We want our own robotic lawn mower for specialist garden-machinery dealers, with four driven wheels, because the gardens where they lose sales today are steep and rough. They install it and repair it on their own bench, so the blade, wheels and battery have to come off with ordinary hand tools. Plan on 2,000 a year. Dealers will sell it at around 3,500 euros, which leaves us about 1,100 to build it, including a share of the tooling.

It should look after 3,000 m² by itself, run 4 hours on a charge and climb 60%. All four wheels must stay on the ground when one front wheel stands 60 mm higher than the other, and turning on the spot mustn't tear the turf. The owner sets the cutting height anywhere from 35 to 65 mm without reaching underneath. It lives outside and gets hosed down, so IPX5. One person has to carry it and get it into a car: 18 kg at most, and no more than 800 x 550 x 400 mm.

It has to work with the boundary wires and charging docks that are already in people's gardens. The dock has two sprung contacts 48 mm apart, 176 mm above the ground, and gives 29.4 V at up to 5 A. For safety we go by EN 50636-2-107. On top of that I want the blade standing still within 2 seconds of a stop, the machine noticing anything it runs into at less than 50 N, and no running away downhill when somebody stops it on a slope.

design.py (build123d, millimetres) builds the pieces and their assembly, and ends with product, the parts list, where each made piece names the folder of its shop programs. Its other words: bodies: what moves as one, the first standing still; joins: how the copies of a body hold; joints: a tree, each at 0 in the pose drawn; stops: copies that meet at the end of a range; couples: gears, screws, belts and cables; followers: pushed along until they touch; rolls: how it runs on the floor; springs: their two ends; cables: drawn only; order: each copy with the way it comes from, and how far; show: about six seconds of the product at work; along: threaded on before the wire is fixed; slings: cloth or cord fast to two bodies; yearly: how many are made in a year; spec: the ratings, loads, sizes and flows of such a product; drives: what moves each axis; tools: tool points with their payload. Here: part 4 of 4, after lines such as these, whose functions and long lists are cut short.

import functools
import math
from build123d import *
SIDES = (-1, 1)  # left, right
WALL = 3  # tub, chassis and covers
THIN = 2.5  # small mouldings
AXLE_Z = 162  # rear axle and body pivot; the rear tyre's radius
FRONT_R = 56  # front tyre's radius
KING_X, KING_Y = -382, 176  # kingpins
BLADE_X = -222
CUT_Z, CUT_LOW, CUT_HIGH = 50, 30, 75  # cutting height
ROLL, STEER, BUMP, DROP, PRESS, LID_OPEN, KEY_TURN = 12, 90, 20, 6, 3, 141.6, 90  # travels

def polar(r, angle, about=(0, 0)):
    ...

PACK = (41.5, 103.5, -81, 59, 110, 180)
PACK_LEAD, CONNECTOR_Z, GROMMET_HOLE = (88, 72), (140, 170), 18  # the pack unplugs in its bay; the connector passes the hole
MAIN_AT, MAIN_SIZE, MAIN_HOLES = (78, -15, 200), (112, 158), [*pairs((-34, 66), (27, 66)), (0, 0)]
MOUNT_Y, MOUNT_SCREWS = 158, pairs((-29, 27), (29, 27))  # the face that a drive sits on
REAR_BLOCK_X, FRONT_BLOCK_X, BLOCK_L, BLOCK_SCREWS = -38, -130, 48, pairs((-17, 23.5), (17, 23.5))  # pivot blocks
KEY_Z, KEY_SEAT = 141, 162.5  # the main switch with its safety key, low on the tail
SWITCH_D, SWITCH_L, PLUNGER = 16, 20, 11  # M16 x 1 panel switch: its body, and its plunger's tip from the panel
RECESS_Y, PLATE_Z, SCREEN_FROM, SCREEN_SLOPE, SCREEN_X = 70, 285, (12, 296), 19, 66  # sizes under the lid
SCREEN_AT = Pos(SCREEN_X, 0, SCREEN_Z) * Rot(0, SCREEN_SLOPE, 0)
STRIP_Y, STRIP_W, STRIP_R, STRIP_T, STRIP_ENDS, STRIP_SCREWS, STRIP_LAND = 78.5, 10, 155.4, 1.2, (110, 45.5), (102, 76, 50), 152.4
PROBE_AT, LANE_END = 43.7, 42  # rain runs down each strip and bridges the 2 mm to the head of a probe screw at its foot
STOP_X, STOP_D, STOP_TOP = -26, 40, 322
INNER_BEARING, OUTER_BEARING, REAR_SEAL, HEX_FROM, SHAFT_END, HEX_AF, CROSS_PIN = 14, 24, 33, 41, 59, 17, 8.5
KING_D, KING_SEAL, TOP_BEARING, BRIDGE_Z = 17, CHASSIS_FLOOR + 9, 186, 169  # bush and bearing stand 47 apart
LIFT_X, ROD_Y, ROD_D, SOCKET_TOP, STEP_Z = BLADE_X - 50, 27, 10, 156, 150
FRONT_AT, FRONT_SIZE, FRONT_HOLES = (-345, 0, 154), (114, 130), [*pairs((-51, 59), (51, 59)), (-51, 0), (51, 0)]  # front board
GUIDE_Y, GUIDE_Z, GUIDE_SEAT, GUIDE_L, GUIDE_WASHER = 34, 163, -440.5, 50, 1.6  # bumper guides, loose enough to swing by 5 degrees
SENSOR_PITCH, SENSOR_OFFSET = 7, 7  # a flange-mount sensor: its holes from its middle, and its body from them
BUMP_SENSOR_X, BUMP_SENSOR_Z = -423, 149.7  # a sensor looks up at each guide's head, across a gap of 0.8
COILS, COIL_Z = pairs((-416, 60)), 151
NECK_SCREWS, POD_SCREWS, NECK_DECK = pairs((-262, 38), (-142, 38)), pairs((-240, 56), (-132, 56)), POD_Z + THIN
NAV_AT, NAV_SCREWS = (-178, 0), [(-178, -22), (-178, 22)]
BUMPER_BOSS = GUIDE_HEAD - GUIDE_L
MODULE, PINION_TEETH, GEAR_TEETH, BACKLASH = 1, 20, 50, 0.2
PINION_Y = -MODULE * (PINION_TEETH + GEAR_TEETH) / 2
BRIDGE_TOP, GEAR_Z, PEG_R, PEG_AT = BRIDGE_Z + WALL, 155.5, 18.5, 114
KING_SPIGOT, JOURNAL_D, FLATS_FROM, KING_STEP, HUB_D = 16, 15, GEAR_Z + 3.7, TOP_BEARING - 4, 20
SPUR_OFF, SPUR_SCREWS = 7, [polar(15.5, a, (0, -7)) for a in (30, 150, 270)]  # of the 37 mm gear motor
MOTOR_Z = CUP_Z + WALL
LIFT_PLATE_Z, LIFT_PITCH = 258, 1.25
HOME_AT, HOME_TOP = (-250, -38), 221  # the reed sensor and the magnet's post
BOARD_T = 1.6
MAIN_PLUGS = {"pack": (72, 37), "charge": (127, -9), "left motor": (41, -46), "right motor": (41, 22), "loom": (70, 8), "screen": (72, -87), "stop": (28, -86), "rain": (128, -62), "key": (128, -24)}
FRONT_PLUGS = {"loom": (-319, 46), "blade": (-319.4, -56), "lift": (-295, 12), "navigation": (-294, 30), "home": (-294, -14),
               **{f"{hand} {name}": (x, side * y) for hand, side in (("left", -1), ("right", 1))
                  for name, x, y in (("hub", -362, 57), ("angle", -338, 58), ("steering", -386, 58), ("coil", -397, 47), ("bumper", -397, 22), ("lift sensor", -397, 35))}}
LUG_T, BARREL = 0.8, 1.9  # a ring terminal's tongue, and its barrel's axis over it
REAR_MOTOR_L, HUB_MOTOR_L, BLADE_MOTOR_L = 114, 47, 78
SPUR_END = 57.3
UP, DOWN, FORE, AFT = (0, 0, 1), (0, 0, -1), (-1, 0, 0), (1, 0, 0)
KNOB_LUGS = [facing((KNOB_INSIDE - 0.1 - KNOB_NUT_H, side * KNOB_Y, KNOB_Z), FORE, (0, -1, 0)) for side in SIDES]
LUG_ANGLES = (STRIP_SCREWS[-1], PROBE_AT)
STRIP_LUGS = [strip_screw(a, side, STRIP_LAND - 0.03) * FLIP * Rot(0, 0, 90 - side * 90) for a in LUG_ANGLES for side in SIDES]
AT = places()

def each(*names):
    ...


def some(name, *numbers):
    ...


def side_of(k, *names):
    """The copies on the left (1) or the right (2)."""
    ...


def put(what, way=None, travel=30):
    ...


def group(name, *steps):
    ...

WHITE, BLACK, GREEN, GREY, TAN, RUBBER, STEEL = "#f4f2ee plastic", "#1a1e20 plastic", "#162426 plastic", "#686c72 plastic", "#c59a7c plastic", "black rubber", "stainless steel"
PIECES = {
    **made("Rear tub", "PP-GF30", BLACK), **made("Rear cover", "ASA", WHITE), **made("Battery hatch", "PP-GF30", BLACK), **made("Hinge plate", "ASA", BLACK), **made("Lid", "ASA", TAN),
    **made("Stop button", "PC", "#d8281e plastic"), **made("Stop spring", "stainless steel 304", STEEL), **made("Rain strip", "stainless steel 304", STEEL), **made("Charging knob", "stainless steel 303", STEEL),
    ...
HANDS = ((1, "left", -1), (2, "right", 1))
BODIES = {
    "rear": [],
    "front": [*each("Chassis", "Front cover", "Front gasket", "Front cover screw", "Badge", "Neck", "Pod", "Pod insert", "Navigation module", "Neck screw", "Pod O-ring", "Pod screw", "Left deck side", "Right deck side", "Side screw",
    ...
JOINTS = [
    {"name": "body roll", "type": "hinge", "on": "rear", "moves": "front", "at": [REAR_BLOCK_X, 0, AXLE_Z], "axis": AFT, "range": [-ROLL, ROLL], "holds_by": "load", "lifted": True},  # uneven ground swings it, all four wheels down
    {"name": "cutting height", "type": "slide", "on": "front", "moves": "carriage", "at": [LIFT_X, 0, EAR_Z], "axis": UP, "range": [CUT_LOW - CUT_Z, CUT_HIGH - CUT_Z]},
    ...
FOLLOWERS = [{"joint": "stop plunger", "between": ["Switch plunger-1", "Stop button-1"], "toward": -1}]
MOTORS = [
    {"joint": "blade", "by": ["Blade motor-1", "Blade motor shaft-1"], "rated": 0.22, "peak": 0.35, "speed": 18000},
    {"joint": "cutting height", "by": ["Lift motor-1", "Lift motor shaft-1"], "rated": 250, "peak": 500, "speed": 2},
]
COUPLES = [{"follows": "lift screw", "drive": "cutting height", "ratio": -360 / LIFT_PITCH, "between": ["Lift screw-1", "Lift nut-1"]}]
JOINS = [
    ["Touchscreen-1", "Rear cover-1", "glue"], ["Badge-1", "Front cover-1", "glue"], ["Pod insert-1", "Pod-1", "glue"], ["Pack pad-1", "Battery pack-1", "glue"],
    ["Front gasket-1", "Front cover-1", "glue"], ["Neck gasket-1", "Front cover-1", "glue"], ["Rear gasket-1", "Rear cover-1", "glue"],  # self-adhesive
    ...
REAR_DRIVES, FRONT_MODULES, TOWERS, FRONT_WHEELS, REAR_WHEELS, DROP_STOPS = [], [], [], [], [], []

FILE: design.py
for k, hand, side in HANDS:
    out, inn, one = (0, side, 0), (0, -side, 0), lambda name: f"{name}-{k}"
    rings = lambda name, n: [f"{name} bearing inner ring-{n}", f"{name} bearing outer ring-{n}"]
    BODIES |= {
        f"{hand} rear wheel": [*side_of(k, "Wheel disc", "Wheel rim", "Rear tyre", "Hub cap", "Rim screw", "Wheel washer", "Wheel screw", "Wheel shaft", "Cross pin", "Rear motor shaft", "Wheel bearing inner ring"), one("Circlip 20")],
        f"{hand} gear": side_of(k, "Steering gear", "Upper bearing inner ring", "Angle ring"),
        f"{hand} carrier": side_of(k, "Kingpin", "Kingpin bung", "Kingpin screw", "Circlip 15", "Carrier", "Carrier cover", "Carrier screw", "Hub motor", "Hub motor screw"),
        f"{hand} pinion": side_of(k, "Steering pinion", "Pinion set screw", "Steering motor shaft"),
        f"{hand} front wheel": side_of(k, "Front rim", "Front tyre", "Front cap", "Front washer", "Front wheel screw", "Hub motor shaft"),
    }
    JOINTS += [
        {"name": f"{hand} rear wheel", "type": "hinge", "on": "rear", "moves": f"{hand} rear wheel", "at": [0, side * (MOUNT_Y + OUTER_BEARING), AXLE_Z], "axis": [0, -1, 0]},
        {"name": f"{hand} steering", "type": "hinge", "on": "front", "moves": f"{hand} gear", "at": [KING_X, side * KING_Y, GEAR_Z], "axis": UP, "range": [-STEER, STEER]},
        {"name": f"{hand} wheel drop", "type": "slide", "on": f"{hand} gear", "moves": f"{hand} carrier", "at": [KING_X, side * KING_Y, KING_STEP], "axis": DOWN, "range": [0, DROP], "holds_by": "load", "lifted": True},
        {"name": f"{hand} pinion", "type": "hinge", "on": "front", "moves": f"{hand} pinion", "at": [KING_X, side * (KING_Y + PINION_Y), BRIDGE_TOP], "axis": UP},
        {"name": f"{hand} front wheel", "type": "hinge", "on": f"{hand} carrier", "moves": f"{hand} front wheel", "at": [KING_X, side * KING_Y, FRONT_R], "axis": [0, -1, 0]},
    ]
    DROP_STOPS += [{"joint": f"{hand} wheel drop", "at": 0, "between": [one("Kingpin"), one("Kingpin bush")]}, {"joint": f"{hand} wheel drop", "at": DROP, "between": [one("Circlip 15"), one("Steering gear")]}]
    MOTORS += [
        {"joint": f"{hand} rear wheel", "by": [one("Rear motor"), one("Rear motor shaft")], "rated": 7, "peak": 15, "speed": 186},
        {"joint": f"{hand} steering", "by": [one("Steering motor"), one("Steering motor shaft")], "rated": 1.6, "peak": 4, "speed": 84},
        {"joint": f"{hand} front wheel", "by": [one("Hub motor"), one("Hub motor shaft")], "rated": 1.2, "peak": 2.5, "speed": 512},
    ]
    COUPLES += [{"follows": f"{hand} pinion", "drive": f"{hand} steering", "ratio": -GEAR_TEETH / PINION_TEETH, "between": [one("Steering pinion"), one("Steering gear")]}]
    JOINS += [
        *[[f"Wheel bearing {ring} ring-{n}", one(seat), "press"] for n in (2 * k - 1, 2 * k) for ring, seat in (("inner", "Wheel shaft"), ("outer", "Drive flange"))],
        [one("Cross pin"), one("Rear motor shaft"), "press"], [one("Lip seal"), one("Drive flange"), "press"], [one("Hub cap"), one("Wheel washer"), "snap"],
        [one("Kingpin bush"), "Chassis-1", "press"], [one("Kingpin seal"), "Chassis-1", "press"],
        [one("Upper bearing outer ring"), one("Steering bridge"), "press"], [one("Upper bearing inner ring"), one("Steering gear"), "press"],
        [one("Angle ring"), one("Steering gear"), "glue"], [one("Kingpin bung"), one("Kingpin"), "press"], [one("Front tyre"), one("Front rim"), "press"], [one("Front cap"), one("Front washer"), "snap"],
        [one("Hinge pin"), "Hinge plate-1", "press"], [one("Rain strip"), "Rear cover-1", "glue"],
        [one("Bumper insert"), "Bumper-1", "press"],  # knurled, and melted in
    ]
    REAR_DRIVES += [
        group(f"{hand} gear motor", put(side_of(k, "Rear motor", "Rear motor shaft")), put(one("Cross pin"), AFT)),
        group(f"{hand} shaft", put(one("Wheel shaft")), put(rings("Wheel", 2 * k - 1), out, 50)),
        # The outer bearing is pressed by a sleeve on both its rings, with the anvil under flange and shaft. The gear motor comes after all pressing.
        group(f"{hand} drive", put(one("Drive flange")), put(f"@{hand} shaft", inn, 65), put(rings("Wheel", 2 * k), out, 40), put(one("Circlip 20"), out), put(one("Lip seal"), out),
              put(f"@{hand} gear motor", inn), put(side_of(k, "Gearbox screw"), out, 15), put(one("Flange O-ring"), inn, 120)),
        put(f"@{hand} drive", out, 125), put(one("Arch stay"), out, 60), put(side_of(k, "Mount screw"), out),
    ]
    FRONT_MODULES += [
        group(f"{hand} module", put(one("Carrier")), put(one("Kingpin"), UP), put(one("Kingpin bung"), UP, 85), put(side_of(k, "Kingpin screw"), UP, 15), put(side_of(k, "Hub motor", "Hub motor shaft"), inn, 80), put(side_of(k, "Hub motor screw"), out, 15),
              put(one("Carrier cover"), inn, 10), put(side_of(k, "Carrier screw"), inn, 15)),
        group(f"{hand} bridge", put(one("Steering bridge")), put(side_of(k, "Steering motor", "Steering motor shaft"), UP), put(some("Motor screw", 3 * k - 2, 3 * k - 1, 3 * k), DOWN, 10), put(one("Steering pinion"), DOWN, 20),
              put(one("Pinion set screw"), out, 8)),
    ]
    TOWERS += [
        put(one("Kingpin bush"), DOWN), put(one("Kingpin seal"), UP, 45), put(f"@{hand} module", DOWN, 85), put(one("Steering gear"), UP, 65), put(f"@{hand} bridge", UP, 70), put(side_of(k, "Bridge screw"), UP, 20),
        put(rings("Upper", k), UP), put(one("Angle ring"), UP), put(one("Circlip 15"), UP), put(one("Angle reader"), UP), put(some("Sensor screw", 1 + 2 * k, 2 + 2 * k), UP, 15),
        put(one("Lift sensor"), UP, 10), put(some("Sensor screw", 7 + 2 * k, 8 + 2 * k), UP, 15),
        put(f"{hand.title()} deck side-1", out, 60), put(side_of(k, "Side screw"), DOWN, 20),
    ]
    FRONT_WHEELS += [
        group(f"{hand} front wheel", put(one("Front rim")), put(one("Front tyre"), out, 70)),
        put(f"@{hand} front wheel", out, 65), put(one("Front washer"), out, 15), put(one("Front wheel screw"), out, 20), put(one("Front cap"), out),
    ]
    REAR_WHEELS += [
        put(f"{hand.title()} arch-1", out), put(side_of(k, "Arch screw"), out, 12),
        group(f"{hand} wheel", put(one("Rear tyre")), put(one("Wheel rim"), inn, 65), put(one("Wheel disc"), out, 45), put(side_of(k, "Rim screw"), out, 20)),
        put(f"@{hand} wheel", out, 70), put(one("Wheel washer"), out, 20), put(one("Wheel screw"), out), put(one("Hub cap"), out),
    ]

ORDER = [
    put("Rear tub-1"), put(some("Block insert", 1, 2, 3, 4), UP, 15), put(each("Buffer"), UP, 80), put(each("Buffer screw"), UP, 15), put(some("Stud O-ring", 1, 2), AFT, 10), put(each("Charging knob"), AFT),
    put(some("Knob nut", 1, 2), FORE, 15), put(each("Knob terminal"), FORE, 12), put(some("Knob nut", 3, 4), FORE, 15), put(["Main switch-1", "Safety key-1"], AFT), put("Switch nut-2", FORE, 20), put("Grommet-1", UP),
    put("Vent-1", DOWN, 15), put("Vent nut-1", UP, 15),
    group("rear block", put("Pivot block-1"), put("Pivot bush-1", FORE), put("Pivot bush-2", AFT)), put("@rear block", UP, 70), put(some("Block screw", 1, 2, 3, 4), UP, 20),
    *REAR_DRIVES, *FRONT_MODULES,
    group("bumper", put("Bumper-1"), put(each("Bumper insert"), AFT, 20)),
    group("carriage", put("Motor cup-1"), put(some("Guide bush", 1, 2), UP, 15), put(some("Guide bush", 3, 4), DOWN, 15), put("Lift nut-1", DOWN, 25), put("Circlip 12-1", UP, 10), put("Magnet-1", UP, 10), put("Lift screw-1", UP, 70),
          put(["Motor O-ring-1", *each("Stud O-ring")[2:]], UP, 130), put(each("Blade motor", "Blade motor shaft"), UP, 160), put("Motor ring-1", DOWN), put(each("Blade motor screw"), DOWN, 20)),
    group("lift", put("Lift plate-1"), put(each("Lift motor", "Lift motor shaft"), UP), put(some("Motor screw", 7, 8, 9), DOWN, 10), put("Reed sensor-1", DOWN, 10), put(each("Home screw"), DOWN, 10)),
    group("neck", put("Neck-1"), put("Navigation module-1", UP, 10), put(some("Sensor screw", 7, 8), UP, 15), put("Pod O-ring-1", UP, 15), put("Pod-1", UP), put(each("Pod screw"), DOWN), put("Pod insert-1", UP, 10)),
    group("front top", put("Front cover-1"), put("Badge-1", UP, 10), put("Neck gasket-1", UP, 10), put("@neck", UP), put(each("Neck screw"), DOWN, 20), put("Front gasket-1", DOWN, 10)),
    group("front deck", put("Chassis-1"), put(some("Block insert", 5, 6, 7, 8), UP, 15), put("Step bush-1", UP, 15), put(each("Bumper sensor"), UP, 40), put(some("Sensor screw", 13, 14, 15, 16), UP, 15),
          put(each("Guide O-ring"), FORE, 50), put(each("Guide washer"), FORE, 50), put(each("Bumper spring"), FORE, 50), put("@bumper", FORE, 60), put(each("Shoulder screw"), AFT, 65), put(each("Wire coil"), UP, 40), put(some("Sensor screw", 1, 2), UP),
          put("Pivot block-2", UP, 40), put(some("Block screw", 5, 6, 7, 8), UP, 20), put("Pivot pin-1", AFT, 65), put(each("Pin screw"), UP, 15), put("Pivot boot-1", AFT, 95),
          *TOWERS, put(some("Guide rod", 1, 2), UP, 45), put(some("Rod screw", 1, 2), DOWN, 15), put("@carriage", UP, 210), put("Thrust washer-1", UP, 10), put("@lift", UP), put(some("Rod screw", 3, 4), UP, 15), put("Lift set screw-1", FORE, 10),
          put("Front board-1", UP, 40), put(each("Front board screw"), UP, 15), put("@front top", UP, 150), put(each("Front cover screw"), DOWN, 100), *FRONT_WHEELS,
          put("Bellows-1", DOWN, 90), {"put": ["Bellows tie-1"], "in_place": "tied"}, put("Blade shield-1", DOWN), put(each("Shield screw"), DOWN, 15), put("Blade hub-1", DOWN), put("Hub screw-1", DOWN, 20), {"put": ["Hub set screw-1"], "path": [[*polar(30, 45), 0], [0, 0, -40]]},
          put("Blade-1", DOWN, 10), put(each("Blade screw"), DOWN, 12)),
    put("@front deck", FORE, 80), put("Stop arm-1", AFT, 12), put("Circlip 20-3", AFT, 10), put("Main board-1", UP), put(each("Main board screw"), UP, 15),
    group("rear top", put("Rear cover-1"), put("Touchscreen-1", UP), put(each("Rain strip"), UP, 15),
          *[step for n, a in enumerate((*STRIP_SCREWS, PROBE_AT), 1) for x, z in [polar(1, a)]
            for step in (put(each("Probe screw") if a == PROBE_AT else some("Strip screw", n, n + 3), (x, 0, z), 12),
                         *[put(some("Strip terminal", 2 * n - 5, 2 * n - 4), (-x, 0, -z), 8)] * (a in LUG_ANGLES), put(some("Strip nut", n, n + 4), (-x, 0, -z), 8))],
          put(["Switch-1", "Switch plunger-1"], UP), put("Switch nut-1", DOWN, 20), put("Stop spring-1", UP), put("Stop button-1", UP, 40), put("Hinge plate-1", UP, 45), put(each("Plate screw"), UP, 40),
          put("Lid-1", UP), put("Hinge pin-1", (0, 1, 0), 25), put("Hinge pin-2", (0, -1, 0), 25), put("Rear gasket-1", DOWN, 10)),
    put("@rear top", UP, 120), put(each("Rear cover screw"), DOWN, 160),
    group("pack", put("Battery pack-1"), put("Pack pad-1", UP, 10)), put("Pack connector-1", DOWN, 70), put("@pack", DOWN, 90),
    put("Hatch gasket-1", DOWN, 10), put("Battery hatch-1", DOWN, 20), put(each("Hatch screw"), DOWN, 20),
    *REAR_WHEELS,
]


def lead(d, *route):
    """A cable along straight runs between corners (x, y, z), with bends of 3.3 d. A body's name holds for the corners after it."""
    corners = []
    for item in route:
        if isinstance(item, str):
            body = item
        else:
            corners.append((body, Vector(item)))
    ways = [(b - a).normalized() for (_, a), (_, b) in zip(corners, corners[1:])]
    points = [(*corners[0], ways[0])]
    for (body, at), into, out in zip(corners[1:], ways, ways[1:]):
        leg = 3.3 * d * math.tan(math.radians(into.get_angle(out)) / 2)
        points += [(body, at - into * leg, into), (body, at + out * leg, out)] if leg > 0.1 else [(body, at, out)]
    points.append((*corners[-1], ways[-1]))
    return {"d": d, "finish": RUBBER, "through": [[body, [round(v, 2) for v in at], [round(v, 3) for v in way]] for body, at, way in points]}


def main_plug(name, height, beside=0):
    """Down from a height into a plug."""
    x, y = MAIN_PLUGS[name]
    return (x, y + beside, height), (x, y + beside, MAIN_AT[2] + BOARD_T)


def front_plug(name, height, beside=0):
    x, y = FRONT_PLUGS[name]
    return (x, y + beside, height), (x, y + beside, FRONT_AT[2] + BOARD_T)


def side_leads(hand, side):
    at, k = lambda x, y, z: (x, side * y, z), side > 0
    knob, strip, probe = ((lug * Pos(0, d + 9, BARREL)).position for lug, d in ((KNOB_LUGS[k], 5), (STRIP_LUGS[k], 3), (STRIP_LUGS[k + 2], 3)))
    strip_y = abs(strip.Y) + 7
    reach = MOUNT_Y - REAR_MOTOR_L
    # Of the two sensors at a kingpin, one lead runs behind the steering motor and one ahead of it.
    reader, lift = (AT["Angle reader"][k] * Pos(0, 21, 6)).position, (AT["Lift sensor"][k] * Pos(0, SENSOR_OFFSET, 6)).position
    way_round = lambda start: [at(-360, 168, 223), at(-346, 150, 223), at(-346, 100, 214)] if start.X > KING_X else [at(-406, 165, 223), at(-408, 116, 223), at(-378, 94, 205)]
    return [
        lead(5, "rear", at(10, reach, AXLE_Z + 6), at(10, 24, AXLE_Z + 6), at(2, 28, 234), *main_plug(f"{hand} motor", 234)),
        lead(2.5, "rear", tuple(knob), (knob.X, knob.Y, 224), *main_plug("charge", 224, side * 2)),
        *[lead(1.6, "rear", tuple(lug), at(lug.X, strip_y, lug.Z), at(x, strip_y, z), at(-10, strip_y, z), at(-10, 84, z - 11), at(x + 4, 84, z - 11), at(x + 12, 56, z - 15), *main_plug("rain", z - 27 + side * 4.5, side * pin))
          for lug, x, z, pin in ((strip, 80, 260, 1), (probe, 86, 256, 3))],
        lead(4, f"{hand} carrier", at(KING_X, KING_Y - 39, FRONT_R + 20.5), at(KING_X, KING_Y - 46, FRONT_R + 66), at(KING_X, KING_Y, FRONT_R + 66), at(KING_X, KING_Y, KING_SEAL),
             "front", at(KING_X, KING_Y, 228), at(-352, 160, 228), *front_plug(f"{hand} hub", 228)),
        *[lead(2.5, "front", tuple(start), (start.X, start.Y, 223), *way_round(start), *front_plug(f"{hand} {plug}", 214 if start.X > KING_X else 200)) for start, plug in ((reader, "angle"), (lift, "lift sensor"))],
        lead(2.5, "front", at(KING_X + 11, KING_Y + PINION_Y - SPUR_OFF - 1.5, BRIDGE_TOP + SPUR_END + 3), *front_plug(f"{hand} steering", BRIDGE_TOP + SPUR_END + 3)),
        *[lead(1.2, "front", at(COILS[1][0] + 6, COILS[1][1] + way, COIL_Z + 20), at(COILS[1][0] + 6, COILS[1][1] + way, 186), *front_plug(f"{hand} coil", 186, side * way)) for way in SIDES],
        lead(2.5, "front", at(BUMP_SENSOR_X - SENSOR_OFFSET, GUIDE_Y - 11.5, BUMP_SENSOR_Z + 3), at(BUMP_SENSOR_X - SENSOR_OFFSET, 11, BUMP_SENSOR_Z + 3), at(BUMP_SENSOR_X, 11, 181), *front_plug(f"{hand} bumper", 181)),
    ]


# Rails. Pack: 25.9 V (29.4 full), 15 A fuse on the main board; the knobs charge it with 5 A through a 7 A fuse, an ideal diode and a relay that the controller can open.
#   Switched rail: the pack through a 2 A fuse and the main switch. It feeds the stop circuit, and a step-down converter on each board (5 V 1.5 A, and 3.3 V 0.3 A from that).
#     With the key out, nothing is live behind the drive relay, and the pack gives only the ideal diode's 0.1 mA.
#   Stop circuit: the switched rail through the stop switch's closed contact, 0.1 A. The coils of the drive relay and of the five brake relays hang on it.
#   Drive rail: the pack through a relay of 16 A at 30 V DC, filled through 47 ohms first and watched for a welded contact; all drives at their rating draw 10 A, and the controller holds the sum to 12 A.
# Stopping. The button, the key, a broken lead or a flat pack drops all six relays, and the controller keeps them off until the mower is started again on the screen.
#   The blade's motor then lies on three resistors of 0.33 ohm and stands within 1.6 s. All four wheel motors are shorted; on a slope of 60% the mower creeps at 35 mm/s nose up, and at 0.1 m/s nose down.
#   When both front wheels drop, a gate opens the blade's relay without the controller; when one does, or the mower tilts or is knocked, the controller opens it.
#   Up a steep slope the front wheels hang too. Nothing bridges the gate there, so the blade stops, and such slopes are mown on the way down only.
# Main board: a three-phase bridge of 5 A for each rear motor (4.5 A peak; phases and Hall sensors in one cable of 5), the screen (cable of 3.5), the stop switch and the main switch (2.5),
#   each side's rain strip and probe (1.6 each), the knobs (2.5 each), the pack with its thermistor (5) and the tilt sensor.
# Loom of 7 through the pivot pin: drive rail and ground on one plug; switched rail, stop circuit and the CAN pair on another.
# Front board: three half bridges for the blade (3.5 A rated, 5.6 A peak, limited at 5.9; cable of 6 with Hall sensors), a bridge of 5 A and a brake relay for each hub motor (1.8 A; cable of 4 through the kingpin),
#   an H-bridge for each steering motor and for the lift (1 A; 2.5), the angle readers, lift sensors and bumper sensors (2.5 each), the wire coils (two leads of 1.2) and the navigation module (3).
#   The lift's pulse counter and the home reed (2 each) share one input: it pulses on the way and stays shut at the top, and the count ends the way down.
# Every lead is fitted with its plugs on: those of the loom pass the pivot pin, the hubs' the kingpins and the pack's the grommet's hole; bungs and grommet are slit.
# The leads to the covers and the pack have spare loops, so that these come off before they are unplugged.
CABLES = [
    lead(5, "rear", (50, PACK[3], 170), (50, PACK_LEAD[1], 150), (50, PACK_LEAD[1], 120), (*PACK_LEAD, 120), (*PACK_LEAD, CONNECTOR_Z[0])),
    lead(5, "rear", (*PACK_LEAD, CONNECTOR_Z[1]), (*PACK_LEAD, 232), *main_plug("pack", 232)),
    lead(3.5, "rear", tuple((SCREEN_AT * Pos(0, -40, -8)).position), (60, -40, 246), (-30, -40, 246), (-30, -64, 230), (72, -62, 230), *main_plug("screen", 230)),
    lead(2.5, "rear", (STOP_X, 0, PLATE_Z - SWITCH_L), (STOP_X, 0, 252), (STOP_X, 60, 252), (-50, 60, 252), (-50, -76, 252), *main_plug("stop", 252)),
    lead(2.5, "rear", (KEY_SEAT - 17, 0, KEY_Z + SWITCH_D / 2), (KEY_SEAT - 17, 0, 232), *main_plug("key", 232)),
    lead(7, "rear", *main_plug("loom", 238)[::-1], (17.5, 0, 238), (17.5, 0, AXLE_Z), (REAR_BLOCK_X, 0, AXLE_Z), "front", (-171, 0, AXLE_Z), (-188, 54, 172), (-254, 58, 168), (-288, 52, 194), *front_plug("loom", 194)),
    lead(6, "carriage", (BLADE_X + 17, 8, MOTOR_Z + BLADE_MOTOR_L), (BLADE_X + 17, 8, 236), "front", (BLADE_X + 17, -58, 236), (BLADE_X + 17, -58, 194), (-280, -58, 194), *front_plug("blade", 194)),
    lead(2.5, "front", (LIFT_X + SPUR_OFF + 1.5, 11, LIFT_PLATE_Z + WALL + SPUR_END + 3), (-242, 15, 321), (-242, 15, 296), (-227, 20, 278), (-227, 20, 247), (-227, 44, 247), (-302, 44, 247), *front_plug("lift", 206)),
    lead(3, "front", (NAV_AT[0] - 20, -14, NECK_DECK + 1.6), (NAV_AT[0] - 20, -14, 326), (-242, -14, 326), (-242, -14, 296), (-220, -10, 276), (-220, -10, 253), (-150, -10, 253), (-150, 50, 253), (-310, 50, 253), *front_plug("navigation", 206)),
    lead(2, "front", (HOME_AT[0] - 11.5, HOME_AT[1], LIFT_PLATE_Z - 3), (-296, HOME_AT[1], LIFT_PLATE_Z - 3), *front_plug("home", 206, 1.25)),
    lead(2, "front", (-256, 0, LIFT_PLATE_Z + WALL + SPUR_END), (-256, 0, 328), (-242, 0, 328), (-242, 0, 296), (-230, 0, 280), (-230, 0, 252), (-230, -50, 252), (-304, -50, 252), *front_plug("home", 200, -1.25)),
    *side_leads("left", -1), *side_leads("right", 1),
]

product = {
    "name": "Articulated four-wheel-drive robot mower",
    "yearly": 2000,
    "pieces": PIECES,
    "bodies": BODIES,
    "joins": JOINS,
    "joints": JOINTS,
    "drives": MOTORS,
    "couples": COUPLES,
    "followers": FOLLOWERS,
    "stops": [
        {"joint": "body roll", "at": -ROLL, "between": ["Stop arm-1", "Buffer-2"]}, {"joint": "body roll", "at": ROLL, "between": ["Stop arm-1", "Buffer-1"]},
        {"joint": "cutting height", "at": CUT_LOW - CUT_Z, "between": ["Guide bush-3", "Chassis-1"]}, {"joint": "cutting height", "at": CUT_HIGH - CUT_Z, "between": ["Lift nut-1", "Lift screw-1"]},
        {"joint": "bumper", "at": 0, "between": ["Shoulder screw-1", "Chassis-1"]}, {"joint": "bumper", "at": BUMP, "between": ["Bumper-1", "Chassis-1"]},
        {"joint": "stop button", "at": 0, "between": ["Stop button-1", "Hinge plate-1"]}, {"joint": "stop button", "at": PRESS, "between": ["Stop button-1", "Rear cover-1"]},
        {"joint": "lid", "at": 0, "between": ["Lid-1", "Rear cover-1"]}, {"joint": "lid", "at": LID_OPEN, "between": ["Lid-1", "Pod-1"]}, *DROP_STOPS,
    ],
    "springs": [
        {"copy": "Stop spring-1", "from": ["rear", [STOP_X, 0, PLATE_Z]], "to": ["stop button", [STOP_X, 0, STOP_TOP - THIN]]},
        *[{"copy": f"Bumper spring-{k}", "from": ["front", [GUIDE_SEAT - GUIDE_WASHER, side * GUIDE_Y, GUIDE_Z]], "to": ["bumper", [BUMPER_BOSS, side * GUIDE_Y, GUIDE_Z]]} for k, _, side in HANDS],
    ],
    "slings": [["Bellows-1", "front", "carriage"]],  # a bellows, which folds and never goes taut
    "rolls": {"along": FORE, "wheels": [[f"{hand} {end} wheel", f"{end.title()} tyre-{k}"] for end in ("rear", "front") for k, hand, _ in HANDS]},
    "tools": [{"on": "Blade-1", "at": [BLADE_X, 0, CUT_Z], "payload_kg": 0}],
    "cables": CABLES,
    "order": ORDER,
    "show": [
        {"move": {"lid": 90, "body roll": 9}, "seconds": 0.7},
        {"move": {"lid": 0, "body roll": 0, "cutting height": CUT_LOW - CUT_Z}, "seconds": 0.8},
        {"move": {"roll": 350, "blade": 1800}, "seconds": 1.8, "steady": True},
        {"move": {"bumper": BUMP, "blade": 2160}, "seconds": 0.3, "steady": True},
        {"move": {"bumper": 0, "roll": 150, "left steering": 50, "right steering": 35, "blade": 3240}, "seconds": 1.2, "steady": True},
        {"move": {"roll": 300, "left steering": -35, "right steering": -50, "cutting height": CUT_HIGH - CUT_Z, "blade": 4320}, "seconds": 1.2},
        {"move": {"stop button": PRESS, "left steering": 0, "right steering": 0}, "seconds": 0.5},
    ],
    "spec": {"size": [695, 474, 358], "grams": 15800, "volts": 25.9, "watts": 56, "run_hours": 4, "ip": 5},  # IPX5
}
